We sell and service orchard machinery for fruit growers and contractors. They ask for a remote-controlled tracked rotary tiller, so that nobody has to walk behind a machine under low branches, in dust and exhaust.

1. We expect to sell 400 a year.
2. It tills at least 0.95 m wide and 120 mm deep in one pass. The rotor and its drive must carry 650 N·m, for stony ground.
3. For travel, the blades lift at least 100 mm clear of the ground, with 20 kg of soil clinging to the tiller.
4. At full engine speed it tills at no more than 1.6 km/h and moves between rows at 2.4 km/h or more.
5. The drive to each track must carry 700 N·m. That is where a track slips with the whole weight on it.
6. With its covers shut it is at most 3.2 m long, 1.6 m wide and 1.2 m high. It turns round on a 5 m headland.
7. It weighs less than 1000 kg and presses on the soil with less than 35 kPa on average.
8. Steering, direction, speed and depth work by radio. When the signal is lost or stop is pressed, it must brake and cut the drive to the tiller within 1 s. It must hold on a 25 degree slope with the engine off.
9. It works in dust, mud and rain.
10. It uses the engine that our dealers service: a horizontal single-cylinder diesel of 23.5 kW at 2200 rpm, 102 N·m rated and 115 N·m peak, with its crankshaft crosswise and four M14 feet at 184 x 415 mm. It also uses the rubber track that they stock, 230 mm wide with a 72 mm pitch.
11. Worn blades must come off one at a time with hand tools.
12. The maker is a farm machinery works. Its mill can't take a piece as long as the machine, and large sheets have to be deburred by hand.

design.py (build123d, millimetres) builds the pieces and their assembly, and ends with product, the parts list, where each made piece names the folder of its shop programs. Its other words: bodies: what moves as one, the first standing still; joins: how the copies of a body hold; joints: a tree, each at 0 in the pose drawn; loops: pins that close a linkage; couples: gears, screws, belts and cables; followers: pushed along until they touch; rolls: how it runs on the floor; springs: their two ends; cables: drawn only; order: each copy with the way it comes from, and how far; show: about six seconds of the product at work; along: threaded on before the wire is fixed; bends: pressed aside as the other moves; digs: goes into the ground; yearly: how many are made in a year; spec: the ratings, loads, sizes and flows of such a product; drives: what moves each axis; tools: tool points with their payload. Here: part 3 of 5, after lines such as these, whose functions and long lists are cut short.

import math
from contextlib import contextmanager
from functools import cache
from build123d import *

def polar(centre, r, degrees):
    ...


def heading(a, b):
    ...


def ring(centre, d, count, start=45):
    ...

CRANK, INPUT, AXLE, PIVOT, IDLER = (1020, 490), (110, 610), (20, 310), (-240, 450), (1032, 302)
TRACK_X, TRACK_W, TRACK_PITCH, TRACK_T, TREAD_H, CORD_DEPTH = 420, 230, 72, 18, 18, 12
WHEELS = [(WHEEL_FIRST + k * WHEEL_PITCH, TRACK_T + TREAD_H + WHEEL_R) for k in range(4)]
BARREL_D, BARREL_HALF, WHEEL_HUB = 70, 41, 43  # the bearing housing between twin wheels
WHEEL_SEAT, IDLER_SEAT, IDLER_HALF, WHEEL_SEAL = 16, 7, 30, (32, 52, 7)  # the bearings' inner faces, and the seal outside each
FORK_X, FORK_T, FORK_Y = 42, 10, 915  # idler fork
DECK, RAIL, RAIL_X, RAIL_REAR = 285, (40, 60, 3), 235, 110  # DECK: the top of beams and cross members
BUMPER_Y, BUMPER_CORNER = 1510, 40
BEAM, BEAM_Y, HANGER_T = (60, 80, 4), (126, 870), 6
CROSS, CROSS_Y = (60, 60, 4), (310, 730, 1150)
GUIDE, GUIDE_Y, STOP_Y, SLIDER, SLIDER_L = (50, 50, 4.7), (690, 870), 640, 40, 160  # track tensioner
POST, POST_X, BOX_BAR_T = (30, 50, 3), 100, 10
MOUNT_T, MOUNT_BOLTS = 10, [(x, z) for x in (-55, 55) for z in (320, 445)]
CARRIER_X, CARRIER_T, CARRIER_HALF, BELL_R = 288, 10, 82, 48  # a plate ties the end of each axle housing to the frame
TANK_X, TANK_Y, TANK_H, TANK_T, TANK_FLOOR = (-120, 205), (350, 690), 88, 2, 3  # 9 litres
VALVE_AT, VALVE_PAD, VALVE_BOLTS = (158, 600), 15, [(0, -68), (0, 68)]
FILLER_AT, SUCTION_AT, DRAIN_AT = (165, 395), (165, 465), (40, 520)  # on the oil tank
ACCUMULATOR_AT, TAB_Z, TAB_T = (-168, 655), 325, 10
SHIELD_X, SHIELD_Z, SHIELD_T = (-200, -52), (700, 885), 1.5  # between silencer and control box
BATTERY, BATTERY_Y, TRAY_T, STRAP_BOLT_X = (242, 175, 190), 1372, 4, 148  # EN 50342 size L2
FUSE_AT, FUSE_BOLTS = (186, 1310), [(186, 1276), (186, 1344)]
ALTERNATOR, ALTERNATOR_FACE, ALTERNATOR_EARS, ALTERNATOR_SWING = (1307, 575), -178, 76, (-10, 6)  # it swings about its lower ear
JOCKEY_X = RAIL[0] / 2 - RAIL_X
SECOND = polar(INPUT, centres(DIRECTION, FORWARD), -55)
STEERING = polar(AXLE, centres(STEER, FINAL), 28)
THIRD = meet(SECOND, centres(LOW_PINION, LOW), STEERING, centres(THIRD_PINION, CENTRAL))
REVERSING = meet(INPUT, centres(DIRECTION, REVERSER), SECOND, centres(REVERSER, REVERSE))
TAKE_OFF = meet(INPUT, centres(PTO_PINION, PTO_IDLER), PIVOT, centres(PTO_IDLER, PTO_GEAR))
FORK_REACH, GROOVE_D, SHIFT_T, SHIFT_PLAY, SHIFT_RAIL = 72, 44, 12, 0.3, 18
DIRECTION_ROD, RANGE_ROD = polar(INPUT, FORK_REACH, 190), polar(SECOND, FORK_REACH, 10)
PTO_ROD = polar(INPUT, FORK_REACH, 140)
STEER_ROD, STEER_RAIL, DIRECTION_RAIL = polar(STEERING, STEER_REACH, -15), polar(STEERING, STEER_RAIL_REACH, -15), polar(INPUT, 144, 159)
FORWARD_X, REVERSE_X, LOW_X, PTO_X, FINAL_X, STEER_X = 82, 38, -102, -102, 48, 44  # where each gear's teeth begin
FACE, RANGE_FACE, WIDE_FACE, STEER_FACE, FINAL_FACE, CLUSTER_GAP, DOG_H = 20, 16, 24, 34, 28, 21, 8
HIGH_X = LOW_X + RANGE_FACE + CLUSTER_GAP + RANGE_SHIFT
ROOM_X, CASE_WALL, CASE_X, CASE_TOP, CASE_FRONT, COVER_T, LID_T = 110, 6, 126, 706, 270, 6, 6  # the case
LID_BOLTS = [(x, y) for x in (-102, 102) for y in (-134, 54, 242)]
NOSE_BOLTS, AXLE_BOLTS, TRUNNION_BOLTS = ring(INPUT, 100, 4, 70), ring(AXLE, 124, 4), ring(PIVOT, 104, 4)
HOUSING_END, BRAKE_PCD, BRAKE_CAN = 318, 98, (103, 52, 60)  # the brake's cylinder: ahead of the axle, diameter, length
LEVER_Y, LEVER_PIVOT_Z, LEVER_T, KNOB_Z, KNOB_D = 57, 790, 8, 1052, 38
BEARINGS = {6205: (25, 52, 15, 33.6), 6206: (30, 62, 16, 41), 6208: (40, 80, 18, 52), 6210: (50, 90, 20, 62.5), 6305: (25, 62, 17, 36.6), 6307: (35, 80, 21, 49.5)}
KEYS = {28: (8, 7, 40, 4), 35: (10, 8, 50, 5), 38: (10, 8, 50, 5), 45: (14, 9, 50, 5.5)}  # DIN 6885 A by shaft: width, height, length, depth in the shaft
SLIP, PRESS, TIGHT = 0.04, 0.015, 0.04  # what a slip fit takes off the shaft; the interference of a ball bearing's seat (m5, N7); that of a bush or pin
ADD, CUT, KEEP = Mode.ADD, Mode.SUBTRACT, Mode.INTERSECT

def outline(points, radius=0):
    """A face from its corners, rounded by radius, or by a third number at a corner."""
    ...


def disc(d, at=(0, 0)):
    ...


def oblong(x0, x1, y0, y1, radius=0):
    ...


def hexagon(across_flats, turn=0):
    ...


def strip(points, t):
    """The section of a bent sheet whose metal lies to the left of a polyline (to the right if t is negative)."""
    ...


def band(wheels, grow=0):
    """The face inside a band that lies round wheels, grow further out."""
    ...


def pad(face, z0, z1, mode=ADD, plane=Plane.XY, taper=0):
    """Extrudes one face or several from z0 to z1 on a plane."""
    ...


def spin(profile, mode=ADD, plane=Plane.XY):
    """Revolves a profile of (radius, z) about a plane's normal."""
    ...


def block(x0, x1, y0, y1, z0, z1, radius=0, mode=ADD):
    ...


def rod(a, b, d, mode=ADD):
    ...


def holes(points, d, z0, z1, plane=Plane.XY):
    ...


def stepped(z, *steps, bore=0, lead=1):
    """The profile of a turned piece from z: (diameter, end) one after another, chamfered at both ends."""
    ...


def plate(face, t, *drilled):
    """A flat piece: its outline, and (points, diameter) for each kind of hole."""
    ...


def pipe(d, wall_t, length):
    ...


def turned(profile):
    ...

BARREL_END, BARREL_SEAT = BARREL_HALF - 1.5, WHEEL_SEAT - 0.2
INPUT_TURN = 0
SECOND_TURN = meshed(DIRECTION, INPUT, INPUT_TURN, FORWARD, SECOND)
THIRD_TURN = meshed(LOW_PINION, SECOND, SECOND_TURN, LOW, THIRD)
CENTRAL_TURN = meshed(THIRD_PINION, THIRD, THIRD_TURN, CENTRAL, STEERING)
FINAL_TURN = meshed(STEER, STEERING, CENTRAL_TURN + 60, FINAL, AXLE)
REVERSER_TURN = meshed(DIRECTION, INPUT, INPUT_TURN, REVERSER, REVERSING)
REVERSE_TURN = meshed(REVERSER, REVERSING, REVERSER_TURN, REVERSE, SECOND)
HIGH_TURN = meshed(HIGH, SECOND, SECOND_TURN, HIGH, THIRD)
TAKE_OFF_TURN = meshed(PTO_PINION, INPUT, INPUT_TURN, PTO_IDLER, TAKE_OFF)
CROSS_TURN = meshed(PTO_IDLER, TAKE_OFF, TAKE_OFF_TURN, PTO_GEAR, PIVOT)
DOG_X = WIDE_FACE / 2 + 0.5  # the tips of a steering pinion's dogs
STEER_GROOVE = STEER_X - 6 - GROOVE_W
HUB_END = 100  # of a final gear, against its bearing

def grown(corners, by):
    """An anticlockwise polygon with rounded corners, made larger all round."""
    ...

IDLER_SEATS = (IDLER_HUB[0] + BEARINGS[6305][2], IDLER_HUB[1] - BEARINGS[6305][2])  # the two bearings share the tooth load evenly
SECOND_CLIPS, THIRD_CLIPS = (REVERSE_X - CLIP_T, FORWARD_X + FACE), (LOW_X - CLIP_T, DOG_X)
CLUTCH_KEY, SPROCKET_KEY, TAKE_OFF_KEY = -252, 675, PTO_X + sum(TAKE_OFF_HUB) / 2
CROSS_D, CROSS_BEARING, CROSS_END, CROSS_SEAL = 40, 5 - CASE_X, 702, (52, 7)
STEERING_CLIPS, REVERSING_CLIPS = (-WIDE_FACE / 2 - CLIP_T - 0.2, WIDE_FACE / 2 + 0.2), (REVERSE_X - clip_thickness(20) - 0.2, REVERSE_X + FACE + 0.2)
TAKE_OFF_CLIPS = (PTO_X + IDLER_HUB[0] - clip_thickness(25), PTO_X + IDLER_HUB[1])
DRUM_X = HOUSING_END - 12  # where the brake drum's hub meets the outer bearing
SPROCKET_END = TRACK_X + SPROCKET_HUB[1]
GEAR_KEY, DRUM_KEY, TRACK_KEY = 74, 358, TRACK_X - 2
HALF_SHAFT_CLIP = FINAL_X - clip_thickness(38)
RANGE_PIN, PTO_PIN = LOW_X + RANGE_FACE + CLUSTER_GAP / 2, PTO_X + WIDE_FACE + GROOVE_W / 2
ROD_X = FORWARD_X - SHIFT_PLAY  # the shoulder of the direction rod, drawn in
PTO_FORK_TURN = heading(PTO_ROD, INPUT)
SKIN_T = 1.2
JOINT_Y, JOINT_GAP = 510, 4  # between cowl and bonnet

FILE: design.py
SEAM_Z, SEAM_FALL, SEAM_GAP = 852, 0.1, 0.05  # the seam under the bonnet top, at the joint
ROOF_Z, ROOF_FALL = 932, 0.04  # the flat of the cowl's roof, at y = 0
DECK_Y, DECK_Z, DECK_FALL = 1075, 873, 0.135  # the flat of the bonnet top
FLANK_X, FLANK_TAPER = 292, 0.115  # the flat of the side panels, at DECK_Y
DASH_TOP, DASH_FOOT = (-50, 934), (-186, 794)  # the floor of the dash recess
LEVER_HOLE, ROOF_PLATE_T = 96, 5
STACK_X, STACK_Y, STACK_HOLE = -120, 420, 104
HOPPER_Y, HOPPER_HOLE = 635, (150, 180)
FILLER_Y, FILLER_HOLE = 980, 164
ROOF_BOLTS = [(104, 100), (-76, 266), (80, 420)]
FLANK_HOLES = {1: [(-50, 781), (-16, 779), (6, 724)], -1: [(-50, 781), (-16, 779)]}  # in the cowl's sides, as (y, z)
SWITCH_Y, TOGGLES, LAMP_SWITCH, SPARE_HOLE = -198, [(x, 728) for x in (-74, 0, 74)], (46, 702), (116, 733)  # on the upright face under the dash, as (x, z)
STAY_SCREWS, SMALL_HOLE = [(x, 700) for x, _ in LID_BOLTS[::3]], (-44, 700)  # the screws hold the cowl's rear to two stays on the gearbox
DASH_PLATE, DASH_T = (-118, 118, 10, 172), 1.5  # across, and up the slope
DASH_SCREWS = [(x, v) for x in (-109, 109) for v in (19, 163)]
GAUGES, CHARGE_LAMP, STOP_BUTTON, ROCKER, KEY_SWITCH = [(-70, 120), (70, 120)], (0, 120), (-74, 54), (0, 54), (74, 54)
LATCH_X, LATCH_Y, KEEPER_Y = 249, 478, 530
BONNET_PIN, BONNET_LUG_X, BONNET_RANGE = (1548, 366), 70, 65
STAY_X, STAY_FOOT, STAY_EYE = 234, (1300, 364), (1380, 640)  # gas stay
STAY_LENGTH, STAY_SEAT = math.dist(STAY_FOOT, STAY_EYE), STAY_X + 5
BAIL_PIVOT, BAIL_SLACK = (10, 0, 9), 6
BOX_Z, BOX, BOX_FEET = 815, (170, 140, 60), [(x, v) for x in (-POST_X, POST_X) for v in (-56, 56)]  # control box
COWL_HEM = [(-260, 664), (55, 654), (80, 626), (380, 630), (JOINT_Y, 646)]
PULLEY_ARCH = 168
FLANK_HEM = [(JOINT_Y, 646), (630, 639), (820, 608), (1045, 545), (1150, 388), (1195, 348)]
NOSE_FOOT = 348
NOSE_SEAM = [(1400, 800), (1418, 690), (1448, 605), (1494, 470), (1512, NOSE_FOOT)]
VENT = [(1165, 606), (1340, 598), (1428, 432), (1300, 424), (1210, 498)]
REFLECTOR = [(1378, 596), (1432, 592), (1484, 460), (1450, 458), (1378, 560)]
TOP_MESH = [(-112, 1095), (112, 1095), (128, 1280), (108, 1432), (-108, 1432), (-128, 1280)]
LAMP_FACE = [(-222, 704), (222, 704), (214, 600), (190, 580), (-190, 580), (-214, 600)]
GRILLE_FACE = [(-190, 574), (190, 574), (164, 408), (-164, 408)]
LAMP_WINDOW = [(34, 592), (188, 592), (202, 608), (207, 694), (34, 694)]
LENS = [(56, 672), (40, 618), (70, 608), (186, 608), (196, 620), (199, 684), (120, 684)]
GRILLE_WINDOW = [(-170, 556), (170, 556), (150, 426), (-150, 426)]
LAMP_SCREWS, GRILLE_SCREWS = [(0, 615), (0, 675)], [(x, z) for x in (-100, 100) for z in (417, 565)]
SLOT_FACE = [(-186, 790), (186, 790), (166, 730), (-166, 730)]


def roof(x, y, drop=0):
    return (x, y, ROOF_Z - ROOF_FALL * y - drop)


def deck(x, y, drop=0):
    return (x, y, DECK_Z - DECK_FALL * (y - DECK_Y) - drop)


def flank(y, z, inward=0):
    return (FLANK_X - FLANK_TAPER * (y - DECK_Y) - inward, y, z)


DASH_MID = tuple((a + b) / 2 for a, b in zip(DASH_TOP, DASH_FOOT))
# Each row is half a section, from the centre line over the ridge and the shoulder to the hem. The last rows fan down the end.
COWL_ROWS = [
    [roof(0, 540), roof(126, 540), roof(136, 540), roof(158, 540, 2), roof(176, 540, 13), (228, 540, 886), (272, 540, 846), (305, 540, 752), (312, 540, 590)],
    [roof(0, 220), roof(126, 220), roof(136, 220), roof(158, 220, 2), roof(176, 220, 15), (228, 220, 896), (272, 220, 853), (306, 220, 756), (313, 220, 590)],
    [(0, *DASH_TOP), (126, *DASH_TOP), (136, *DASH_TOP), (156, -50, 930), (174, -44, 913), (216, -40, 896), (262, -6, 852), (301, 20, 757), (312, 35, 590)],
    [(0, *DASH_MID), (126, *DASH_MID), (136, -122, 867), (156, -121, 865), (172, -109, 854), (220, -103, 845), (268, -52, 816), (299, -18, 737), (310, 10, 590)],
    [(0, *DASH_FOOT), (126, *DASH_FOOT), (136, -195, 798), (156, -193, 797), (172, -178, 794), (226, -166, 792), (276, -100, 778), (298, -46, 714), (308, -12, 590)],
    [(0, -188, 764), (126, -187, 777), (136, -196, 777), (156, -194, 776), (172, -179, 774), (227, -168, 772), (279, -103, 758), (299, -51, 698), (307, -20, 590)],
    [(0, SWITCH_Y, 753), (126, SWITCH_Y, 766), (136, SWITCH_Y, 765), (156, -195, 764), (172, -180, 762), (228, -169, 758), (281, -105, 742), (300, -54, 686), (307, -27, 590)],
    [(0, SWITCH_Y, 590), (126, SWITCH_Y, 590), (136, SWITCH_Y, 590), (156, -197, 590), (172, -185, 590), (233, -176, 590), (290, -112, 590), (303, -68, 590), (306, -45, 590)],
]
COWL_BLEND = ([60, 4, 4, 5, 5, 9, 40, 60, 60], [60, 120, 12, 90, 8, 4, 4, 60])  # how far each column's and each row's corner is rounded
BONNET_ROWS = [
    [roof(0, 480), roof(136, 480), roof(158, 480, 2), roof(176, 480, 13), (228, 480, 888), (272, 480, 848), (296, 480, 780), (301, 480, 752), (303, 480, 738), (311, 480, 620), (313, 480, 300)],
    [roof(0, 610), roof(136, 610), roof(158, 610, 2), roof(176, 610, 13), (227, 610, 882), (270, 610, 840), (294, 610, 778), (299, 610, 752), (301, 610, 738), (309, 610, 615), (311, 610, 300)],
    [roof(0, 740), roof(136, 740), roof(158, 740, 2), roof(175, 740, 13), (225, 740, 873), (267, 740, 829), (283, 740, 776), (288, 740, 746), (299, 740, 734), (306, 740, 605), (308, 740, 300)],
    [(0, 970, 884), (136, 970, 884), (156, 970, 882), (173, 970, 873), (217, 970, 853), (256, 970, 807), (274, 970, 750), (281, 970, 706), (295, 970, 694), (299, 970, 590), (300, 970, 300)],
    [deck(0, DECK_Y), deck(136, DECK_Y), deck(154, DECK_Y, 2), deck(170, DECK_Y, 8), (211, DECK_Y, 842), (250, DECK_Y, 797), (279, DECK_Y, 746), flank(DECK_Y, 705, 3), flank(DECK_Y, 680), flank(DECK_Y, 560), flank(DECK_Y, 300)],
    [deck(0, 1270), deck(136, 1270), deck(150, 1270, 2), deck(165, 1270, 6), (198, 1270, 821), (235, 1260, 780), (257, 1255, 728), flank(1250, 690), flank(1250, 665), flank(1240, 520), flank(1230, 300)],
    [deck(0, 1470), deck(112, 1452), deck(134, 1440, 1), deck(152, 1426, 4), (180, 1400, 804), (219, 1385, 768), (243, 1385, 716), flank(1385, 680), flank(1380, 650), flank(1360, 490), flank(1340, 300)],
    [(0, 1499, 790), (114, 1483, 790), (138, 1472, 788), (160, 1458, 785), (189, 1434, 776), (219, 1420, 750), (240, 1415, 701), flank(1412, 665), flank(1405, 636), flank(1385, 470), flank(1365, 300)],
    [(0, 1512, 735), (118, 1499, 735), (144, 1491, 733), (168, 1481, 731), (200, 1462, 724), (224, 1450, 706), (238, 1444, 668), flank(1440, 636), flank(1430, 608), flank(1405, 450), flank(1385, 300)],
    [(0, 1570, 585), (122, 1559, 585), (150, 1553, 585), (176, 1547, 584), (204, 1536, 580), (222, 1524, 572), (233, 1508, 556), flank(1494, 540), flank(1476, 520), flank(1435, 410), flank(1405, 300)],
    [(0, 1574, 420), (118, 1564, 420), (144, 1559, 420), (168, 1554, 420), (190, 1541, 420), (216, 1537, 418), (231, 1526, 414), flank(1512, 408), flank(1494, 400), flank(1456, 350), flank(1425, 300)],
    [(0, 1571, 300), (116, 1561, 300), (142, 1556, 300), (166, 1551, 300), (188, 1541, 300), (214, 1537, 300), (230, 1527, 300), flank(1514, 300), flank(1498, 300), flank(1470, 300), flank(1448, 300)],
]
BONNET_BLEND = ([60, 8, 5, 5, 9, 36, 30, 6, 6, 60, 60], [60, 60, 60, 50, 24, 130, 18, 16, 30, 60, 60, 60])


# ================================================================ covers: the two skins
def spans(points, blend):
    """A polygon as a chain of parabolas, one about each corner."""
    cuts = [a + (b - a) * (u / (u + v)) for a, b, u, v in zip(points, points[1:], blend, blend[1:])]
    cuts[0], cuts[-1] = points[0], points[-1]
    return list(zip(cuts, points[1:-1], cuts[1:]))


def patches(rows, blend, inset):
    """The control points of a skin's patches, set in along the normal by inset."""
    net = [[Vector(-x, y, z) for x, y, z in row[:0:-1]] + [Vector(p) for p in row] for row in rows]
    outward = -1 if rows[1][0][1] < rows[0][0][1] else 1

    def tangent(line, k):
        ways = [(b - a).normalized() for a, b in zip(line[max(k - 1, 0):k + 1], line[max(k - 1, 0) + 1:k + 2])]
        return sum(ways, Vector()) / len(ways)

    def moved(i, j):
        across, along = tangent(net[i], j), tangent([row[j] for row in net], i)
        hem = j in (0, len(net[0]) - 1)
        normal = across.cross(along) * outward
        if hem or i == len(net) - 1:
            normal = Vector(net[i][j].X, 0, 0) if hem else Vector(normal.X, normal.Y, 0)
        if i == 0:
            normal = Vector(normal.X, 0, normal.Z)
        return net[i][j] - normal.normalized() * (inset / across.length / along.length)

    rounded = [spans([moved(i, j) for j in range(len(net[0]))], blend[0][:0:-1] + blend[0]) for i in range(len(net))]
    return [list(zip(*(spans([row[j][k] for row in rounded], blend[1]) for k in range(3)))) for j in range(len(rounded[0]))]


def rim(grid):
    """The curves round a skin: its open end, and its hem."""
    end = [[column[0] for column in strip[0]] for strip in grid]
    hem = [p[0] for p in grid[0]] + [p[2] for p in grid[-1]] + [[column[2] for column in strip[-1]] for strip in grid]
    return end, hem


SKINS = {"cowl": (COWL_ROWS, COWL_BLEND), "bonnet": (BONNET_ROWS, BONNET_BLEND)}


@cache
def wall(name, outer=0.0, inner=SKIN_T):
    """The layer of a skin between two depths."""
    grids = [patches(*SKINS[name], inset) for inset in (outer, inner)]
    faces = [Face.make_bezier_surface(patch) for grid in grids for strip in grid for patch in strip]
    faces += [Face.make_bezier_surface(pair) for pair in zip(*(sum(rim(grid), []) for grid in grids))]
    return Solid(Shell(faces)).fix()


@cache
def form(name, inset=0.0):
    """All that lies under a skin."""
    grid = patches(*SKINS[name], inset)
    sill = Edge.make_line(grid[0][0][0][0], grid[-1][0][2][0])
    caps = [Face(Wire([sill, *(Edge.make_bezier(*curve) for curve in curves)])) for curves in rim(grid)]
    return Solid(Shell([Face.make_bezier_surface(patch) for strip in grid for patch in strip] + caps)).fix()


SIDEWAYS, FRONTWAYS = Plane.YZ, Plane.XZ  # sketches in (y, z) and in (x, z); the second looks to the rear
DASH = Plane((0, *DASH_FOOT), x_dir=(1, 0, 0), z_dir=(0, DASH_FOOT[1] - DASH_TOP[1], DASH_TOP[0] - DASH_FOOT[0]))
ROOF = Plane(roof(0, 0), x_dir=(1, 0, 0), z_dir=(0, ROOF_FALL, 1))
BONNET_DECK = Plane(deck(0, DECK_Y), x_dir=(1, 0, 0), z_dir=(0, DECK_FALL, 1))
FLANK = Plane(flank(DECK_Y, 0), x_dir=(-FLANK_TAPER, 1, 0), z_dir=(1, FLANK_TAPER, 0))


def on_flank(points):
    return [((y - DECK_Y) * math.hypot(1, FLANK_TAPER), z) for y, z in points]


def on_deck(points):
    return [(x, (y - DECK_Y) * math.hypot(1, DECK_FALL)) for x, y in points]


def mirrored(points):
    return [(-p[0], *p[1:]) for p in points[::-1]]


def on_skin(name, origin, way, x_dir=(1, 0, 0)):
    """The tangent plane where a ray first meets a skin."""
    point, normal = min(form(name).find_intersection_points(Axis(origin, way)), key=lambda hit: (hit[0] - Vector(origin)).length)
    normal = normal if normal.dot(Vector(way)) < 0 else -normal
    return Plane(point, x_dir=Vector(x_dir) - normal * normal.dot(Vector(x_dir)), z_dir=normal)


@cache
def nose_seats(points):
    return [on_skin("bonnet", (x, 1700, z), (0, -1, 0)) for x, z in points]


def switch_seats(points):
    return [on_skin("cowl", (x, -300, z), (0, 1, 0)) for x, z in points]


@cache
def latch_seats(name):
    """Right and left: the planes that latch and keeper lie on, X forward."""
    return [on_skin(name, (s * LATCH_X, LATCH_Y if name == "cowl" else KEEPER_Y, 1000), (0, 0, -1), (0, 1, 0)) for s in (1, -1)]


LATCH_SCREWS, KEEPER_SCREWS = [(-16, 0), (0, 0)], [(-6, 0), (6, 0)]


def seam(y, gap=0):
    return (y, SEAM_Z - SEAM_FALL * (y - JOINT_Y) + gap)


def top_openings(grow=0):
    (w, long), r = HOPPER_HOLE, 22 + grow
    return [oblong(-w / 2 - grow, w / 2 + grow, HOPPER_Y - long / 2 - grow, HOPPER_Y + long / 2 + grow, r), disc(FILLER_HOLE + 2 * grow, (0, FILLER_Y))]


# What is pierced in each pressing: (plane, faces, from, to along its normal)
def cowl_piercings():
    switches = [disc(12.4, p) for p in TOGGLES] + [disc(16.4, LAMP_SWITCH), disc(26, SPARE_HOLE)] + [disc(6, p) for p in (*STAY_SCREWS, SMALL_HOLE)]
    dash = [disc(d, p) for points, d in ((GAUGES, 64), ([CHARGE_LAMP, STOP_BUTTON, KEY_SWITCH], 38), ([ROCKER], 48), (DASH_SCREWS, 3.3)) for p in points]
    return [(Plane.XY, [disc(LEVER_HOLE, (0, LEVER_Y)), disc(STACK_HOLE, (STACK_X, STACK_Y))], 870, 960),
            (ROOF, [disc(6.6, p) for p in ROOF_BOLTS], -5, 5), (DASH, dash, -5, 5), (FRONTWAYS, switches, -SWITCH_Y - 8, -SWITCH_Y + 8),
            *((on_skin("cowl", (s * 400, *p), (-s, 0, 0), (0, 1, 0)), [disc(6)], -5, 5) for s, points in FLANK_HOLES.items() for p in points),
            *((seat, [disc(2.7, p) for p in LATCH_SCREWS], -5, 5) for seat in latch_seats("cowl"))]


def bonnet_top_piercings():
    return [(Plane.XY, [*top_openings(), outline(TOP_MESH, 36)], 800, 960), *((seat, [disc(2.7, p) for p in KEEPER_SCREWS], -5, 5) for seat in latch_seats("bonnet"))]


def side_panel_piercings(side=1):
    return [(SIDEWAYS, [outline(VENT, 12)], side * 200, side * 320)]


def nose_mask_piercings():
    windows = [outline(LAMP_WINDOW, 8), outline(mirrored(LAMP_WINDOW), 8)]
    return [(FRONTWAYS, windows, -1620, -1430), *((seat, [disc(4.6)], -5, 5) for seat in nose_seats(tuple(LAMP_SCREWS + GRILLE_SCREWS)))]


def pressing(name, trim, x0, piercings):
    """A panel of a skin: its outline seen from the side, and its piercings."""
    with BuildPart() as part:
        add(wall(name))
        pad(outline(trim), x0, 400, KEEP, SIDEWAYS)
        for plane, faces, z0, z1 in piercings:
            pad(faces, z0, z1, CUT, plane)
    return part.part


def make_cowl():
    end = JOINT_Y - JOINT_GAP / 2
    return pressing("cowl", [*COWL_HEM[:-1], (end, COWL_HEM[-1][1]), (end, 1000), (COWL_HEM[0][0], 1000)], -400, [(SIDEWAYS, [disc(2 * PULLEY_ARCH, INPUT)], -340, -240), *cowl_piercings()])


BONNET_REAR = JOINT_Y + JOINT_GAP / 2


def make_bonnet_top():
    return pressing("bonnet", [seam(BONNET_REAR), seam(1600), (1600, 1000), (BONNET_REAR, 1000)], -400, bonnet_top_piercings())


@cache
def make_right_side_panel():
    hem = [(BONNET_REAR, FLANK_HEM[0][1]), *((y, z, 40) for y, z in FLANK_HEM[1:])]
    return pressing("bonnet", [*hem, *NOSE_SEAM[:0:-1], seam(NOSE_SEAM[0][0], -SEAM_GAP), seam(BONNET_REAR, -SEAM_GAP)], 150, side_panel_piercings())


def make_left_side_panel():
    return mirror(make_right_side_panel(), Plane.YZ)


def make_nose_mask():
    edge = [(y + SEAM_GAP, z) for y, z in [seam(NOSE_SEAM[0][0], -SEAM_GAP), *NOSE_SEAM[1:]]]
    return pressing("bonnet", [*edge, (1650, NOSE_FOOT), seam(1650, -SEAM_GAP)], -400, [(FRONTWAYS, [outline(SLOT_FACE, 8), outline(GRILLE_WINDOW, 10)], -1620, -1430), *nose_mask_piercings()])


def perforated(corners, window, d, pitch):
    """A plate that laps a window, with staggered holes where the window shows it."""
    edges = list(zip(window, window[1:] + window[:1]))
    clear = lambda p: all(math.dist(p, a) * math.sin(math.radians(heading(a, p) - heading(a, b))) > d for a, b in edges)
    xs, ys = [p[0] for p in window], [p[1] for p in window]
    x0, y0 = (min(xs) + max(xs)) / 2, (min(ys) + max(ys)) / 2
    grid = [(x0 + pitch * (i + j % 2 / 2), y0 + pitch * 0.866 * j) for j in range(-16, 17) for i in range(-14, 15)]
    with BuildPart() as part:
        pad(Face(outline(corners).outer_wire(), [disc(d, p).outer_wire() for p in grid if clear(p)]), 0, 1)
    return part.part


def make_top_mesh():
    window = on_deck(TOP_MESH)
    return perforated(grown([(*p, 36) for p in window], 5), window, 6, 14)


def make_side_vent():
    window = on_flank(VENT[::-1])
    return perforated(grown([(*p, 12) for p in window], 10), window, 5, 12)


def make_reflector():
    with BuildPart() as part:
        pad(outline(on_flank(REFLECTOR), 5), -3, 3)
        fillet(part.edges().filter_by(Plane.XY), 1)
    return part.part


def edge_trim(k):
    """Rubber U-strip round an opening in the bonnet top."""
    with BuildPart() as part:
        add(wall("bonnet", -2.5, SKIN_T + 2.5))
        pad(top_openings(7)[k].cut(top_openings(-2.5)[k]).face(), 840, 960, KEEP)
        add(wall("bonnet") & Solid.extrude(Pos(0, 0, 840) * top_openings(10)[k].cut(top_openings()[k]).face(), (0, 0, 120)), mode=CUT)
    return part.part


def make_hopper_trim():
    return edge_trim(0)


def make_filler_trim():
    return edge_trim(1)


def make_grille():
    rows = [436 + 24 * k for k in range(5)]
    half = lambda z: 142 + (z - 426) * 0.15
    slots = [oblong(*sorted((s * 72, s * half(z))), z, z + 12, 4) for z in rows for s in (1, -1)] + [oblong(*sorted((s * 5, s * 60)), z, z + 12, 4) for z in rows[:2] for s in (1, -1)]
    field = outline(GRILLE_WINDOW, 10).cut(outline([(-58, 488), (58, 488), (68, 520), (58, 548), (-58, 548), (-68, 520)], 6)).face()
    with BuildPart() as part:
        add(wall("bonnet", -12, -0.1))
        pad(outline(GRILLE_FACE, 12), -1620, -1480, KEEP, FRONTWAYS)
        add(wall("bonnet", -16, -7) & Solid.extrude(FRONTWAYS.offset(-1620) * field, (0, -140, 0)), mode=CUT)
        pad(slots, -1620, -1480, CUT, FRONTWAYS)
        for seat in nose_seats(tuple(GRILLE_SCREWS)):
            holes([(0, 0)], 3.3, -1, 10, seat)
    return part.part


def lamp_back(forward=0):
    """The back of the headlamp unit, seen from above."""
    return outline([(-240, 1425 + forward), (-60, 1490 + forward), (60, 1490 + forward), (240, 1425 + forward), (240, 1640), (-240, 1640)])


def lens_prisms():
    return [Solid.extrude(FRONTWAYS.offset(-1620) * outline(corners, 6), (0, -200, 0)) for corners in (LENS, mirrored(LENS))]

def make_headlamp_housing():
    pods = [outline(grown([(*p, 8) for p in corners], -1.5)) for corners in (LAMP_WINDOW, mirrored(LAMP_WINDOW))]
    with BuildPart() as part:
        add(form("bonnet", -8))
        pad(outline(LAMP_FACE, 10), -1620, -1400, KEEP, FRONTWAYS)
        pad(lamp_back(), 560, 720, KEEP)
        add(form("bonnet", -0.1).cut(*(Solid.extrude(FRONTWAYS.offset(-1620) * pod, (0, -220, 0)) for pod in pods)), mode=CUT)
        add([prism & Solid.extrude(Pos(0, 0, 560) * lamp_back(3), (0, 0, 160)) for prism in lens_prisms()], mode=CUT)
        for seat in nose_seats(tuple(LAMP_SCREWS)):
            holes([(0, 0)], 2.7, -1, 6.5, seat)
    return part.part


@cache
def make_right_reflector_bowl():
    with BuildPart() as part:
        add(lens_prisms()[0])
        pad(lamp_back(3), 560, 720, KEEP)
        add(form("bonnet", -3), mode=KEEP)
        for x, y, r in ((92, 1556, 52), (160, 1524, 44)):
            with Locations((x, y, 646)):
                Sphere(r, mode=CUT)
    return part.part


def make_left_reflector_bowl():
    return mirror(make_right_reflector_bowl(), Plane.YZ)


@cache
def make_right_lens():
    with BuildPart() as part:
        add(wall("bonnet", -8, -5))
        add(lens_prisms()[0], mode=KEEP)
    return part.part


def make_left_lens():
    return mirror(make_right_lens(), Plane.YZ)


def make_latch():
    with BuildPart() as part:
        block(-24, 22, -11, 11, 0, 1.5, 3)
        for side in (1, -1):
            pad(outline([(-26, 8, 1), (-26, 11, 1), (20, 15, 4), (20, 1), (6, 1), (4, 8)]), side * 8, side * 10, plane=Plane.XZ)
        block(8, 20, -10, 10, 12, 14)
        x, _, z = BAIL_PIVOT
        pad(oblong(x - 2.1, x + BAIL_SLACK + 2.1, z - 2.1, z + 2.1, 2.1), -11, 11, CUT, Plane.XZ)
        holes(LATCH_SCREWS, 3.8, 0, 1.5)
    return part.part


def make_latch_bail():
    (back, _, z), front = BAIL_PIVOT, KEEPER_Y - LATCH_Y + 14
    with BuildPart() as part:
        for side in (1, -1):
            rod((back, side * 13, z), (front, side * 13, z), 3.4)
        for x in (back, front):
            rod((x, -15, z), (x, 15, z), 4)
    return part.part


def make_keeper():
    with BuildPart() as part:
        block(-12, 13, -9, 9, 0, 1.5, 2)
        pad(outline([(10, 1), (11.6, 1), (11.6, 13.4), (17, 13.4), (17, 15), (10, 15)]), -8, 8, plane=Plane.XZ)
        holes(KEEPER_SCREWS, 3.8, 0, 1.5)
    return part.part


def make_roof_plate():
    # The cowl is bolted to it, and the bonnet lies on its tongue
    corners = [(-118, 150), (40, 150), (84, 84), (118, 84), (118, 340), (96, 440), (50, 470), (50, 536), (-50, 536), (-50, 345), (-118, 345)]
    with BuildPart() as part:
        pad(outline(corners, 10), 0, ROOF_PLATE_T)
        block(-50, 66, 182, 300, 0, ROOF_PLATE_T, 20, CUT)
        holes(ROOF_BOLTS, 6, 0, ROOF_PLATE_T)
    return part.part


STRIP_T, LID_TOP = 3, CASE_TOP + LID_T
COWL_STAY_W, COWL_STAY_BOLT = 24, (LID_BOLTS[0][1], LID_TOP)
COWL_STAY_FACE, COWL_STAY_LEAN = (-195.95, STAY_SCREWS[0][1]), 1.1  # its leg lies on the inside of the cowl
COWL_STAY_LEG = [polar(polar(COWL_STAY_FACE, STRIP_T, -COWL_STAY_LEAN), up, 90 - COWL_STAY_LEAN) for up in (LID_TOP - COWL_STAY_FACE[1], -10)]
COWL_STAY_LINE = [(COWL_STAY_BOLT[0] + 12, LID_TOP), (COWL_STAY_LEG[0][0], LID_TOP, STRIP_T), COWL_STAY_LEG[1]]


def make_cowl_stay():
    # It lies under a rear bolt of the gearbox lid
    with BuildPart() as part:
        pad(strip(COWL_STAY_LINE, -STRIP_T), -COWL_STAY_W / 2, COWL_STAY_W / 2)
        holes([(COWL_STAY_BOLT[0], 0)], 9, -LID_TOP, -LID_TOP - STRIP_T, Plane.XZ)
        rod(*((*polar(COWL_STAY_FACE, s, -COWL_STAY_LEAN), 0) for s in (-1, STRIP_T + 1)), 5, CUT)
    return part.part


def make_bumper_lug():
    y, z = BONNET_PIN
    top = DECK + RAIL[1]
    return plate(outline([(BUMPER_Y - 14, top), (BUMPER_Y + 14, top), (y + 11, z - 13, 9), (y + 11, z + 11, 10), (BUMPER_Y + 10, z + 11, 10)]), 6, ([BONNET_PIN], 8.5))


def make_bonnet_lug():
    y, z = BONNET_PIN
    edge = [(seat.origin.Y - SKIN_T - 0.05, seat.origin.Z) for seat in nose_seats(((BONNET_LUG_X + 10, z - 11), (BONNET_LUG_X + 10, z + 34)))]
    return plate(outline([(y - 11, z - 11, 9), *edge, (y - 11, z + 12, 9)]), 4, ([BONNET_PIN], 12.4))


def make_hinge_sleeve():
    return pipe(12, 1.8, 5)


def make_stay_lug():
    y, z = STAY_FOOT
    return plate(outline([(y - 22, DECK + RAIL[1]), (y + 22, DECK + RAIL[1]), (y + 10, z + 11, 9), (y - 10, z + 11, 9)]), 12, ([STAY_FOOT], 6))


STAY_BOSS = round(flank(*STAY_EYE, SKIN_T * math.hypot(1, FLANK_TAPER))[0] - STAY_SEAT - 0.02, 2)


def make_stay_boss():
    """Its end is sawn to the taper of the side panel."""
    with BuildPart() as part:
        pad(disc(20), 0, STAY_BOSS + 2)
        pad(outline([(-12, 0), (12, 0), (12, STAY_BOSS - 12 * FLANK_TAPER), (-12, STAY_BOSS + 12 * FLANK_TAPER)]), -12, 12, KEEP, Plane.XZ)
        holes([(0, 0)], 6, 0, STAY_BOSS + 2)
    return part.part


def make_shoulder_screw():
    """ISO 7379, 8 x 10, M6."""
    with BuildPart() as part:
        spin(stepped(-11, (6, 0), (8 - SLIP, 10), (13, 15.5), lead=0.5))
        pad(hexagon(4), 12.2, 15.5, CUT)
    return part.part


def make_stay_rod():
    """It lies along +X from its eye on the frame."""
    with BuildPart() as part:
        pad(disc(16), -4, 4)
        rod((6, 0, 0), (255, 0, 0), 7.9)
        holes([(0, 0)], 8.1, -4, 4)
    return part.part


def make_stay_barrel():
    """It lies along -X from its eye on the bonnet."""
    with BuildPart() as part:
        pad(band([((0, 0), 8), ((-14, 0), 6)]), -4, 4)
        rod((-262, 0, 0), (-13, 0, 0), 18)
        rod((-262, 0, 0), (-28, 0, 0), 8, CUT)
        holes([(0, 0)], 8.1, -4, 4)
    return part.part


# ================================================================ dash
def make_dash_plate():
    with BuildPart() as part:
        pad(oblong(*DASH_PLATE, 6), 0, DASH_T)
        holes(GAUGES, 52.4, 0, DASH_T)
        holes([CHARGE_LAMP, STOP_BUTTON, KEY_SWITCH], 22.4, 0, DASH_T)
        holes(DASH_SCREWS, 4.6, 0, DASH_T)
        block(ROCKER[0] - 10.7, ROCKER[0] + 10.7, ROCKER[1] - 18.7, ROCKER[1] + 18.7, 0, DASH_T, mode=CUT)
    return part.part


def panel_unit(hole, depth, front):
    """A unit in a round panel hole: its threaded body behind the panel, and its profile in front."""
    with BuildPart() as part:
        spin([(0, -depth), (hole / 2, -depth), (hole / 2, 0), *front, (0, front[-1][1])])
    return part.part


def make_gauge():
    with BuildPart() as part:
        spin([(0, -42), (26, -42), (26, 0), (29, 0), (29, 7, 2), (24, 7), (24, 3), (0, 3)])
        pad([Rot(0, 0, 15 + 25 * k) * oblong(17, 22, -0.6, 0.6) for k in range(7)], 2.6, 3, CUT)
        pad(Rot(0, 0, 125) * oblong(-3, 19, -0.9, 0.9), 3, 4)
    return part.part


def make_charge_lamp():
    return panel_unit(22, 34, [(14, 0), (14, 4), (11, 4), (10, 16, 6)])


def make_stop_button():
    return panel_unit(22, 48, [(15, 0), (15, 8), (9, 8), (9, 16), (17, 16), (17, 26, 5)])


def make_key_switch():
    with BuildPart() as part:
        add(panel_unit(22, 44, [(16, 0), (16, 5, 2), (9, 5), (9, 9)]))
        block(-1.2, 1.2, -5, 5, 5, 9, mode=CUT)
    return part.part


def make_rocker_switch():
    with BuildPart() as part:
        block(-10.5, 10.5, -18.5, 18.5, -30, 0)
        block(-12.5, 12.5, -22, 22, 0, 3, 2)
        pad(outline([(-18.5, -12), (18.5, -12), (19.3, -DASH_T), (-19.3, -DASH_T)]), -4, 4, plane=Plane.YZ)
        pad(outline([(-17, 3), (17, 3), (17, 14), (0, 8), (-17, 7)]), -9, 9, plane=Plane.YZ)
    return part.part


def make_toggle_switch():
    return panel_unit(12, 28, [(9, 0), (9, 4), (6, 4), (4.5, 26, 4)])


def make_lamp_switch():
    return panel_unit(16, 26, [(10, 0), (10, 5), (6, 5), (6, 18), (13, 20), (13, 30, 4)])


def make_panel_nut(hole):
    with BuildPart() as part:
        pad(hexagon(hole + 6) if hole < 30 else disc(hole + 8), 0, 4)
        holes([(0, 0)], hole, 0, 4)
    return part.part


# ================================================================ control box
BOX_WALL, BOX_LID_T, BOARD, BOARD_Z = 3, 6, (150, 112, 1.6), 9
BOARD_SCREWS = [(x, y) for x in (-70, 0, 70) for y in (-51, 51)]
BOX_SCREWS = [(x, y) for x in (-79, 79) for y in (-64, 64)]
PLUGS = {1: [(66, -38.5), (63.5, -16), (63.5, 13), (63.5, 38)], -1: [(-63.5, -36), (-63.5, -7.5)]}  # on the board, each behind its gland or loom plug
GLAND_Z, ANTENNA_AT, ANTENNA_SOCKET = 38, (40, 38), (-62, 42)
GLANDS = {1: [(v, GLAND_Z) for v in (-45, -15, 15, 45)], -1: [(v, GLAND_Z) for v in (-45, -15)]}
AERIAL, BRACKET_W = (-240, -104, 660), 20  # the antenna hangs clear of the steel, under the cowl's hem
BRACKET_LINE = [(-88, LID_TOP), (-180, LID_TOP, STRIP_T), (-180, AERIAL[2], 2 * STRIP_T), (AERIAL[0] - 12, AERIAL[2])]


def make_control_box():
    """It lies on its back; the glands are in its right and left walls."""
    x, y, high = BOX[0] / 2, BOX[1] / 2, BOX[2]
    with BuildPart() as part:
        block(-x, x, -y, y, 0, high, 6)
        block(-POST_X - 12, POST_X + 12, -y, y, 0, 4, 6)
        block(BOX_WALL - x, x - BOX_WALL, BOX_WALL - y, y - BOX_WALL, BOX_WALL, high, 3, CUT)
        pad([disc(10, p) for p in BOX_SCREWS], 0, high)
        pad([disc(7, p) for p in BOARD_SCREWS], 0, BOARD_Z)
        holes(BOX_SCREWS, 4, high - 12, high)
        holes(BOARD_SCREWS, 3, BOARD_Z - 7, BOARD_Z)
        holes(BOX_FEET, 6.6, 0, 4)
        for side, points in GLANDS.items():
            holes(points, 16, side * (x - BOX_WALL), side * x, Plane.YZ)
        holes([ANTENNA_AT], 6, BOX_WALL - x, -x, Plane.YZ)
    return part.part


def make_control_box_lid():
    return plate(oblong(-BOX[0] / 2, BOX[0] / 2, -BOX[1] / 2, BOX[1] / 2, 6), BOX_LID_T, (BOX_SCREWS, 4.5))


def make_controller_board():
    return plate(oblong(-BOARD[0] / 2, BOARD[0] / 2, -BOARD[1] / 2, BOARD[1] / 2, 2), BOARD[2], (BOARD_SCREWS, 3.2))


def make_gland():
    with BuildPart() as part:
        pad(hexagon(19), 0, 3.5)
        spin([(0, -8), (8, -8), (8, 0), (7.6, 0), (7.6, 5.5), (10.6, 5.5), (10.6, 19), (7.6, 25), (0, 25)])
        holes([(0, 0)], 10, -8, 25)
    return part.part


def make_loom_plug():
    """Keyed M16 bulkhead socket with its plug locked home; the loom is drawn through it"""
    with BuildPart() as part:
        pad(hexagon(19), 0, 3)
        spin([(0, -8), (8, -8), (8, 5), (10, 5), (10, 17), (8, 17), (7, 25), (0, 25)])
        holes([(0, 0)], 10, -8, 25)
    return part.part


def make_antenna_socket():
    """SMA bulkhead socket with the plug of the coaxial lead."""
    with BuildPart() as part:
        pad(hexagon(9), 0, 9)
        spin(stepped(-8, (6, 16), lead=0.4))
    return part.part


def make_antenna_bracket():
    with BuildPart() as part:
        pad(strip(BRACKET_LINE, -STRIP_T), -BRACKET_W / 2, BRACKET_W / 2, plane=Plane.XZ)
        holes([(AERIAL[0], 0)], 6.4, AERIAL[2], AERIAL[2] + STRIP_T)
    return part.part


def make_antenna():
    return turned([(0, -8), (3, -8), (3, 0), (5, 0), (5, 20), (3.5, 90, 3), (0, 90)])


def make_fuse_holder():
    with BuildPart() as part:
        block(-12, 12, -42, 42, 0, 4, 6)
        block(-14, 14, -25, 25, 0, 30, 4)
        holes([(0, y - FUSE_AT[1]) for _, y in FUSE_BOLTS], 6.6, 0, 4)
    return part.part


# ================================================================ layout: where each copy lies, what it moves with, and how it comes in
PLACES, BODIES, JOINS, ORDER = {}, {"frame": []}, [], []
benches, movers = [ORDER], ["frame"]
X, Y, Z = Vector(1, 0, 0), Vector(0, 1, 0), Vector(0, 0, 1)
SIDES = {1: "right", -1: "left"}


def toward(degrees):
    """A direction in the machine's side view."""
    return Vector(0, *polar((0, 0), 1, degrees))


def across(x, at=(0, 0), side=1, turn=0):
    """A place on a transverse axis: local z looks to that side."""
    return Plane((x, *at), x_dir=toward(turn), z_dir=X * side)


def level(x=0, y=0, z=0, up=1):
    return Plane((x, y, z), x_dir=X, z_dir=Z * up)


def lengthwise(x, y, z, way=1):
    return Plane((x, y, z), x_dir=X, z_dir=Y * way)


def on(plane, at=(0, 0), z=0, way=1):
    return Plane(plane.from_local_coords((*at, z)), x_dir=plane.x_dir, z_dir=plane.z_dir * way)


def fit(piece, place, body=None, **joined):
    PLACES.setdefault(piece, []).append(place.location)
    name = f"{piece}-{len(PLACES[piece])}"
    BODIES.setdefault(body or movers[-1], []).append(name)
    JOINS.extend([name, other, kind] for kind, others in joined.items() for other in ([others] if isinstance(others, str) else others))
    return name


def step(names, *moves, **how):
    """moves: from its place outward."""
    if len(moves) == 1:
        how = {"from": [round(v, 4) for v in moves[0].normalized()], "travel": round(moves[0].length, 1), **how}
    elif moves:
        how = {"path": [[round(v, 2) for v in move] for move in moves], **how}
    benches[-1].append({"put": names, **how})


def put(piece, place, *moves, body=None, **joined):
    name = fit(piece, place, body, **joined)
    step([name], *moves)
    return name


def put_all(piece, places, *moves, body=None, **joined):
    names = [fit(piece, place, body, **joined) for place in places]
    step(names, *moves)
    return names


def unit(fixed, moving, place, body, *moves, moving_place=None, **joined):
    """The fixed and the moving part of a bought unit."""
    names = [fit(fixed, place, **joined), fit(moving, moving_place or place, body)]
    step(names, *moves)
    return names


@contextmanager
def body(name):
    movers.append(name)
    yield
    movers.pop()


@contextmanager
def bench(name, *moves, **how):
    """What is built aside, and then comes in as one."""
    benches.append([])
    yield
    steps = benches.pop()
    benches[-1].append({"group": name, "steps": steps})
    step([f"@{name}"], *moves, **how)


def screw_in(piece, places, travel, body=None):
    """Screws or nuts, one by one, each along its own axis."""
    return [put(piece, place, place.z_dir * travel, body=body) for place in places]


def bolts(d, length, places, grip=None, nut="Lock nut", body=None):
    """Hexagon bolts; with a grip, their nuts too. Those in tapped holes take a thread locker that also seals."""
    names = screw_in(f"Bolt M{d}x{length}", places, length + 2, body)
    if grip:
        screw_in(f"{nut} M{d}", [on(place, z=-grip, way=-1) for place in places], length - grip + 2, body)
    return names


def bearing(number, place, inner, outer, *moves):
    """inner, outer: the body of each ring, and the copy that it is pressed on or into (or None)."""
    rings = [fit(f"Bearing {number} {which} ring", place, mover, press=seat or []) for which, (mover, seat) in (("inner", inner), ("outer", outer))]
    step(rings, *(moves or [place.z_dir * 40]))


def shaft_end(x, at, side, shaft):
    """The bolt is set with thread locker."""
    put("End washer", across(x, at, side), X * side * 20)
    put("Bolt M12x25", across(x + 6 * side, at, side), X * side * 27, glue=shaft)


def key(shaft, x, at, side, turn, twin=False):
    for way in (turn, turn + 180)[:1 + twin]:
        put(f"Key {KEYS[shaft][0]}x{KEYS[shaft][1]}", across(x, polar(at, shaft / 2 - KEYS[shaft][3], way), side, way), toward(way) * 15)


# ---- the frame, MAG welded in a jig
def weld_frame():
    rail_z, cross_z, guide_z = DECK + RAIL[1] / 2, DECK - CROSS[1] / 2, DECK + GUIDE[1] / 2
    crosses = [put("Cross member", across(BEAM[0] / 2 - TRACK_X, (CROSS_Y[0], cross_z)))]
    for s in SIDES:
        put("Axle carrier", across(CARRIER_X if s > 0 else -CARRIER_X - CARRIER_T), X * s * 120, weld=crosses[0])
    beams = {1: put("Track beam", lengthwise(TRACK_X, BEAM_Y[0], DECK - BEAM[1] / 2), X * 100, weld=crosses)}
    crosses.append(put("Cross member", across(BEAM[0] / 2 - TRACK_X, (CROSS_Y[1], cross_z)), X * -100, weld=beams[1]))
    beams[-1] = put("Track beam", lengthwise(-TRACK_X, BEAM_Y[0], DECK - BEAM[1] / 2), X * -100, weld=crosses)
    rails = {s: put("Rail", Plane((s * RAIL_X, RAIL_REAR, rail_z), x_dir=X * s, z_dir=Y), Z * 100, weld=crosses) for s in SIDES}
    crosses.append(put("Front cross member", across(-RAIL_X - RAIL[0] / 2, (CROSS_Y[2], cross_z)), Z * -100, weld=list(rails.values())))
    corners = [put("Bumper corner", Plane((s * RAIL_X, BUMPER_Y - BUMPER_CORNER, rail_z), x_dir=(s, 1, 0), z_dir=(-s, 1, 0)), Z * 100, weld=rails[s]) for s in SIDES]
    bumper = put("Bumper", Plane((RAIL_X - BUMPER_CORNER, BUMPER_Y, rail_z), x_dir=Y, z_dir=-X), Z * 100, weld=corners)
    barrels = {}
    for s in SIDES:
        for at in WHEELS:
            hangers = [put("Hanger", across(s * TRACK_X + x, at), X * math.copysign(60, x), weld=beams[s]) for x in (BEAM[0] / 2, -BEAM[0] / 2 - HANGER_T)]
            barrels[s, at] = put("Wheel barrel", across(s * TRACK_X, at), Z * -100, weld=hangers)
        put("Guide tube", lengthwise(s * TRACK_X, GUIDE_Y[0], guide_z), Z * 80, weld=beams[s])
        put("Tensioner stop", lengthwise(s * TRACK_X, STOP_Y, guide_z), Z * 80, weld=beams[s])
    mount = put("Mount plate", lengthwise(0, CASE_FRONT + MOUNT_T, 0, -1), Y * -80, weld=crosses[0])
    posts = put_all("Post", [Plane((s * POST_X, CASE_FRONT + MOUNT_T + POST[1] / 2, DECK), x_dir=Y, z_dir=Z) for s in SIDES], Z * 250, weld=[crosses[0], mount])
    put("Roof plate", ROOF.offset(-SKIN_T - ROOF_PLATE_T), Z * 40, weld=posts)
    put_all("Box bar", [lengthwise(0, CASE_FRONT + MOUNT_T, BOX_Z + v, -1) for _, v in BOX_FEET[:2]], Y * -40, weld=posts)
    put("Heat shield", lengthwise(0, CASE_FRONT + MOUNT_T + POST[1] + SHIELD_T, 0, -1), Y * 40, weld=posts[1])
    put("Jockey bracket", across(JOCKEY_X), X * 40, weld=rails[-1])
    put("Accumulator tab", level(z=TAB_Z), X * 40, weld=rails[-1])
    put("Engine bed", level(z=DECK), Z * 100, weld=crosses[1:])
    tray = put("Battery tray", level(z=DECK - TRAY_T), Z * -100, weld=list(rails.values()))
    put_all("Battery stop", [lengthwise(0, BATTERY_Y + y, DECK, -1) for y in (-BATTERY[1] / 2 - 0.5, BATTERY[1] / 2 + 0.5 + TRAY_T)], Z * 100, weld=tray)
    put("Alternator bracket", across(ALTERNATOR_FACE - 8), Z * 100, weld=tray)
    put_all("Ram lug", [across(RAIL_X + RAIL[0] / 2), across(RAIL_X - RAIL[0] / 2 - 10)], Z * 100, weld=[rails[1], crosses[0]])
    put("Stay lug", across(STAY_SEAT), Z * 60, weld=rails[1])
    put_all("Bumper lug", [across(BONNET_LUG_X), across(-BONNET_LUG_X - 6)], Z * 60, weld=bumper)
    top = DECK + TANK_FLOOR + TANK_H
    with bench("oil tank", Z * 300):
        floor = put("Tank floor", level(z=DECK), weld=crosses[:2])
        tank = put("Oil tank", level(z=DECK + TANK_FLOOR), Z * 40, weld=floor)
        for k, (i, j) in enumerate(((0, 0), (1, 0), (1, 1), (0, 1))):
            out = Vector(2 * i - 1, 2 * j - 1, 0)
            put("Tank corner", Plane(Vector(TANK_X[i], TANK_Y[j], DECK + TANK_FLOOR) + out * 2, x_dir=(*polar((0, 0), 1, 90 * k), 0), z_dir=Z), out * 30, weld=[tank, floor])
        put_all("Tank socket", [level(*FILLER_AT, top), level(*SUCTION_AT, top)], Z * 30, weld=tank)
        put("Tank socket", level(*DRAIN_AT, DECK, -1), Z * -30, weld=floor)
        with bench("valve pad", Z * 90):
            valve_pad = put("Valve pad", level(*VALVE_AT, top), weld=tank)
            put("Return pipe", level(*VALVE_AT, top, -1), Z * -30, weld=valve_pad)
    return barrels


def fit_running_gear(barrels):
    """The room between each bearing and its seal is packed with grease."""
    width, middle = BEARINGS[6205][2], DECK + GUIDE[1] / 2
    for s, side in SIDES.items():
        x = s * TRACK_X
        for k, at in enumerate(WHEELS, 1):
            with body(f"{side} wheel {k}"):
                spindle = put("Wheel spindle", across(x, at), X * s * 200)
                for e in SIDES:
                    bearing(6205, across(x + e * WHEEL_SEAT, at, e), (movers[-1], spindle), ("frame", None), X * e * 110)
                    put("Wheel spacer", across(x + e * (WHEEL_SEAT + width), at, e), X * e * 90)
                    put("Wheel seal", across(x + e * BARREL_END, at, -e), X * e * 90, body="frame", press=barrels[s, at])
                    put("Road wheel", across(x + e * BARREL_HALF, at, e), X * e * 80)
                    screw_in("Lock nut M20", [across(x + e * (BARREL_HALF + WHEEL_HUB), at, e)], 30)
        put("Nut M20", lengthwise(x, STOP_Y + FORK_T, middle), Z * 60)  # it is run on as the screw comes through
        with bench(f"{side} idler fork", Y * 290):
            back = put("Fork back", lengthwise(x, FORK_Y, middle))
            put("Fork slider", lengthwise(x, FORK_Y - SLIDER_L, middle), Y * -40, weld=back)
            put_all("Fork cheek", [across(x + FORK_X), across(x - FORK_X - FORK_T)], Y * 40, weld=back)
            put("Tension screw", lengthwise(x, FORK_Y - SLIDER_L + 34 - 180, middle, -1), Y * -40)
            screw_in("Nut M20", [lengthwise(x, FORK_Y - SLIDER_L, middle, -1)], 150)
        screw_in("Nut M20", [lengthwise(x, STOP_Y, middle, -1)], 40)
        with bench(f"{side} idler", Y * 160):
            idler = put("Idler", across(x, IDLER), body=f"{side} idler")
            put("Idler axle", across(x, IDLER), X * 130)
            for e in SIDES:
                bearing(6205, across(x + e * IDLER_SEAT, IDLER, e), ("frame", None), (f"{side} idler", idler), X * e * 80)
                put("Idler spacer", across(x + e * (IDLER_SEAT + width), IDLER, e), X * e * 60)
                put("Wheel seal", across(x + e * IDLER_HALF, IDLER, -e), X * e * 60, body=f"{side} idler", press=idler)
        screw_in("Lock nut M20", [across(x + e * (FORK_X + FORK_T), IDLER, e) for e in SIDES], 30)


# ---- the transaxle: gears go in through the hatch, shafts through the walls. Lid, covers and flanges are set with liquid gasket.
CASE, OUT = "Transaxle case-1", Z * 560


def build_final_drive(s):
    shaft_body, turn = f"{SIDES[s]} sprocket", FINAL_TURN
    with bench(f"{SIDES[s]} axle", X * s * 120):
        housing = put("Axle housing", across(0, AXLE, s))
        shaft = put("Half shaft", across(0, AXLE, s, turn), X * s * 300, body=shaft_body)
        bearing(6208, across(s * HUB_END, AXLE, s), (shaft_body, shaft), ("frame", housing), X * s * -90)
        bearing(6208, across(s * (DRUM_X - 18), AXLE, s), (shaft_body, shaft), ("frame", housing), X * s * 170)
        put("Axle seal", across(s * HOUSING_END, AXLE, -s), X * s * 140, press=housing)
        with body(shaft_body):
            key(38, s * GEAR_KEY, AXLE, s, turn, twin=True)
    bolts(12, 30, [across(s * (CASE_X + 16), p, s) for p in AXLE_BOLTS])
    put("Circlip 38", across(s * HALF_SHAFT_CLIP, AXLE, s), X * s * -30, OUT, body=shaft_body)


def fit_brake_and_sprocket(s):
    with body(f"{SIDES[s]} sprocket"):
        key(38, s * DRUM_KEY, AXLE, s, FINAL_TURN)
    step([fit(piece, across(s * HOUSING_END, AXLE, s)) for piece in ("Brake plate", "Spring brake cylinder")], X * s * 140)
    bolts(8, 16, [across(s * (HOUSING_END + 4), p, s) for p in ring(AXLE, BRAKE_PCD, 4)])
    with body(f"{SIDES[s]} sprocket"):
        put("Brake drum", across(s * DRUM_X, AXLE, s, FINAL_TURN), X * s * 150)
        key(38, s * TRACK_KEY, AXLE, s, FINAL_TURN, twin=True)
        put("Track sprocket", across(s * TRACK_X, AXLE, s, FINAL_TURN), X * s * 70)
        shaft_end(s * SPROCKET_END, AXLE, s, f"Half shaft-{1 if s > 0 else 2}")


def fork_at(x, gear_at, rod_at, side=1):
    return across(x, gear_at, side, heading(rod_at, gear_at))


def fit_hub(fork_copy, x, rail_at, side):
    put("Fork hub", across(x, rail_at, side), X * side * 30, press=fork_copy)


def lay_shaft(piece, at, turn):
    """The outer rings slide in H7 bores, and the covers hold them."""
    shaft = put(piece, across(0, at, 1, turn), X * 270)
    for s in SIDES:
        bearing(6205, across(s * (CASE_X - 15), at, s), (movers[-1], shaft), ("frame", None))


def pin_through(x, at, way, size, length):
    return f"Dowel {size}x{length}", Plane(Vector(x, *at) - toward(way) * length / 2, x_dir=X, z_dir=toward(way))


def build_gear_train():
    put("Take-off gear", across(PTO_X, PIVOT, 1, CROSS_TURN), X * 70, Y * 290, OUT, body="cross shaft")
    with bench("take-off idler", X * 70, Y * 80, OUT):
        idler = put("Take-off idler", across(PTO_X, TAKE_OFF, 1, TAKE_OFF_TURN), body="take-off idler")
        for z, s in zip(IDLER_SEATS, (-1, 1)):
            bearing(6305, across(PTO_X + z, TAKE_OFF, s), ("frame", None), ("take-off idler", idler))
        put("Circlip 25", across(TAKE_OFF_CLIPS[0], TAKE_OFF), X * -20)
    for s in SIDES:
        put("Final gear", across(s * FINAL_X, AXLE, s, FINAL_TURN), X * s * -74, OUT, body=f"{SIDES[s]} sprocket")
    for s in SIDES:
        build_final_drive(s)
    with bench("steering set", toward(heading(AXLE, STEERING)) * 10, Vector(0, -8, 40), OUT):
        central = put("Central gear", across(0, STEERING, 1, CENTRAL_TURN), body="central gear")
        put("Gear bush", across(-WIDE_FACE / 2, STEERING), X * 50, body="central gear", press=central)
        for s, side in SIDES.items():
            put("Circlip 30", across(s * STEERING_CLIPS[1], STEERING, s), X * s * 30)
            with bench(f"{side} steering pinion", X * s * 30), body(f"{side} dog"):
                pinion = put("Steering pinion", across(0, STEERING, s, CENTRAL_TURN + 60))
                put("Gear bush", across(s * (DOG_X + DOG_H), STEERING, s), X * s * -40, press=pinion)
                put("Gear bush", across(s * (STEER_X + STEER_FACE - 24), STEERING, s), X * s * 40, press=pinion)
    for s in SIDES:
        put("Thrust washer", across(s * (ROOM_X - 4), STEERING, s), Z * 80, X * s * -60, OUT)
        put("Dog spring", across(s * (STEER_X + STEER_FACE), STEERING, s), Z * 80, X * s * -60, OUT)
    put("Steering axle", across(0, STEERING), X * 270)
    for s, side in SIDES.items():
        x = s * (STEER_GROOVE + SHIFT_PLAY)
        with bench(f"{side} steering fork", OUT, turn={"at": [0, *STEERING], "axis": [1, 0, 0], "angle": round(90 - heading(STEERING, STEER_RAIL))}), body(f"{side} steering"):
            fit_hub(put("Shift fork", fork_at(x, STEERING, STEER_ROD, s)), x, STEER_RAIL, s)
    put("Fork rail", across(0, STEER_RAIL), X * 270)
    lift = (Vector(0, -40, 60), OUT)
    with body("third shaft"):
        put("Circlip 32", across(THIRD_CLIPS[0], THIRD), X * 40, *lift)
        put("Low gear", across(LOW_X, THIRD, 1, THIRD_TURN), Z * 30, X * 30, *lift)
        put("Long gear spacer", across(LOW_X + RANGE_FACE, THIRD), *lift)
        put("High gear", across(HIGH_X, THIRD, 1, HIGH_TURN), *lift)
        put("Third pinion", across(0, THIRD, 1, THIRD_TURN), toward(heading(STEERING, THIRD)) * 8, *lift)
        put("Circlip 32", across(THIRD_CLIPS[1], THIRD), *lift)
        lay_shaft("Third shaft", THIRD, THIRD_TURN)
    with bench("range cluster", toward(heading(THIRD, SECOND)) * 75, X * 30, OUT):
        put("Range cluster", across(LOW_X, SECOND, 1, SECOND_TURN), body="range cluster")
        range_fork = put("Range fork", fork_at(RANGE_PIN - (CLUSTER_GAP - 1) / 2, SECOND, RANGE_ROD), toward(heading(SECOND, RANGE_ROD)) * 60, body="range")
    with body("second shaft"):
        put("Circlip 32", across(SECOND_CLIPS[1], SECOND), X * -40, OUT)
        put("Forward gear", across(FORWARD_X, SECOND, 1, SECOND_TURN), X * -30, OUT)
        put("Short gear spacer", across(REVERSE_X + FACE, SECOND), OUT)
        put("Reverse gear", across(REVERSE_X, SECOND, 1, REVERSE_TURN), OUT)
        put("Circlip 32", across(SECOND_CLIPS[0], SECOND), OUT)
        lay_shaft("Second shaft", SECOND, SECOND_TURN)
    with bench("reverse idler", toward(heading(SECOND, REVERSING)) * 8, OUT), body("reverse idler"):
        idler = put("Reverse idler", across(REVERSE_X, REVERSING, 1, REVERSER_TURN))
        put("Reverse bush", across(REVERSE_X, REVERSING), X * 30, press=idler)
    put_all("Circlip 20", [across(x, REVERSING) for x in REVERSING_CLIPS], OUT)
    put("Reverse axle", across(0, REVERSING), X * 270)
    put("Circlip 25", across(TAKE_OFF_CLIPS[1], TAKE_OFF), X * 30, OUT)
    put("Take-off axle", across(0, TAKE_OFF), X * -300)
    screw_in("Lock nut M20", [across(s * CASE_X, TAKE_OFF, s) for s in SIDES], 35)
    with bench("take-off pinion", X * 30, OUT):
        put("Take-off pinion", across(PTO_X, INPUT, 1, INPUT_TURN), body="take-off pinion")
        take_off_fork = put("Take-off fork", fork_at(PTO_PIN - SHIFT_T / 2, INPUT, PTO_ROD), toward(heading(INPUT, PTO_ROD)) * 60, body="take-off")
    with bench("direction pinion", X * -22, OUT):
        put("Direction pinion", across(FORWARD_X, INPUT, 1, INPUT_TURN), body="direction pinion")
        with bench("direction fork", toward(heading(INPUT, DIRECTION_ROD)) * 60), body("direction"):
            fit_hub(put("Direction fork", fork_at(ROD_X - SHIFT_T, INPUT, DIRECTION_ROD)), ROD_X, DIRECTION_RAIL, -1)
    put("Fork rail", across(0, DIRECTION_RAIL), X * 270)
    with body("range"):
        rail = put("Range rail", across(0, RANGE_ROD, 1, heading(RANGE_ROD, SECOND)), X * -200)
        way = heading(RANGE_ROD, SECOND) - 90
        put(*pin_through(RANGE_PIN, RANGE_ROD, way, 5, 30), toward(way) * 36, Y * -30, OUT, press=range_fork)
    with body("take-off"):
        rail = put("Take-off rail", across(0, PTO_ROD), X * -300)
        put(*pin_through(PTO_PIN, PTO_ROD, PTO_FORK_TURN + 90, 5, 30), toward(PTO_FORK_TURN + 90) * 36, OUT, press=take_off_fork)
        put(*pin_through(0, (PTO_ROD[0] + 6, PTO_ROD[1]), 0, 8, 30), Y * 30, OUT, press=rail)
    with body("cross shaft"):
        with bench("cross shaft", X * 280):
            shaft = put("Cross shaft", across(0, PIVOT, 1, CROSS_TURN))
            key(35, TAKE_OFF_KEY, PIVOT, 1, CROSS_TURN, twin=True)
        bearing(6206, across(CROSS_BEARING + 16, PIVOT, -1), ("cross shaft", shaft), ("frame", CASE))
    return shaft
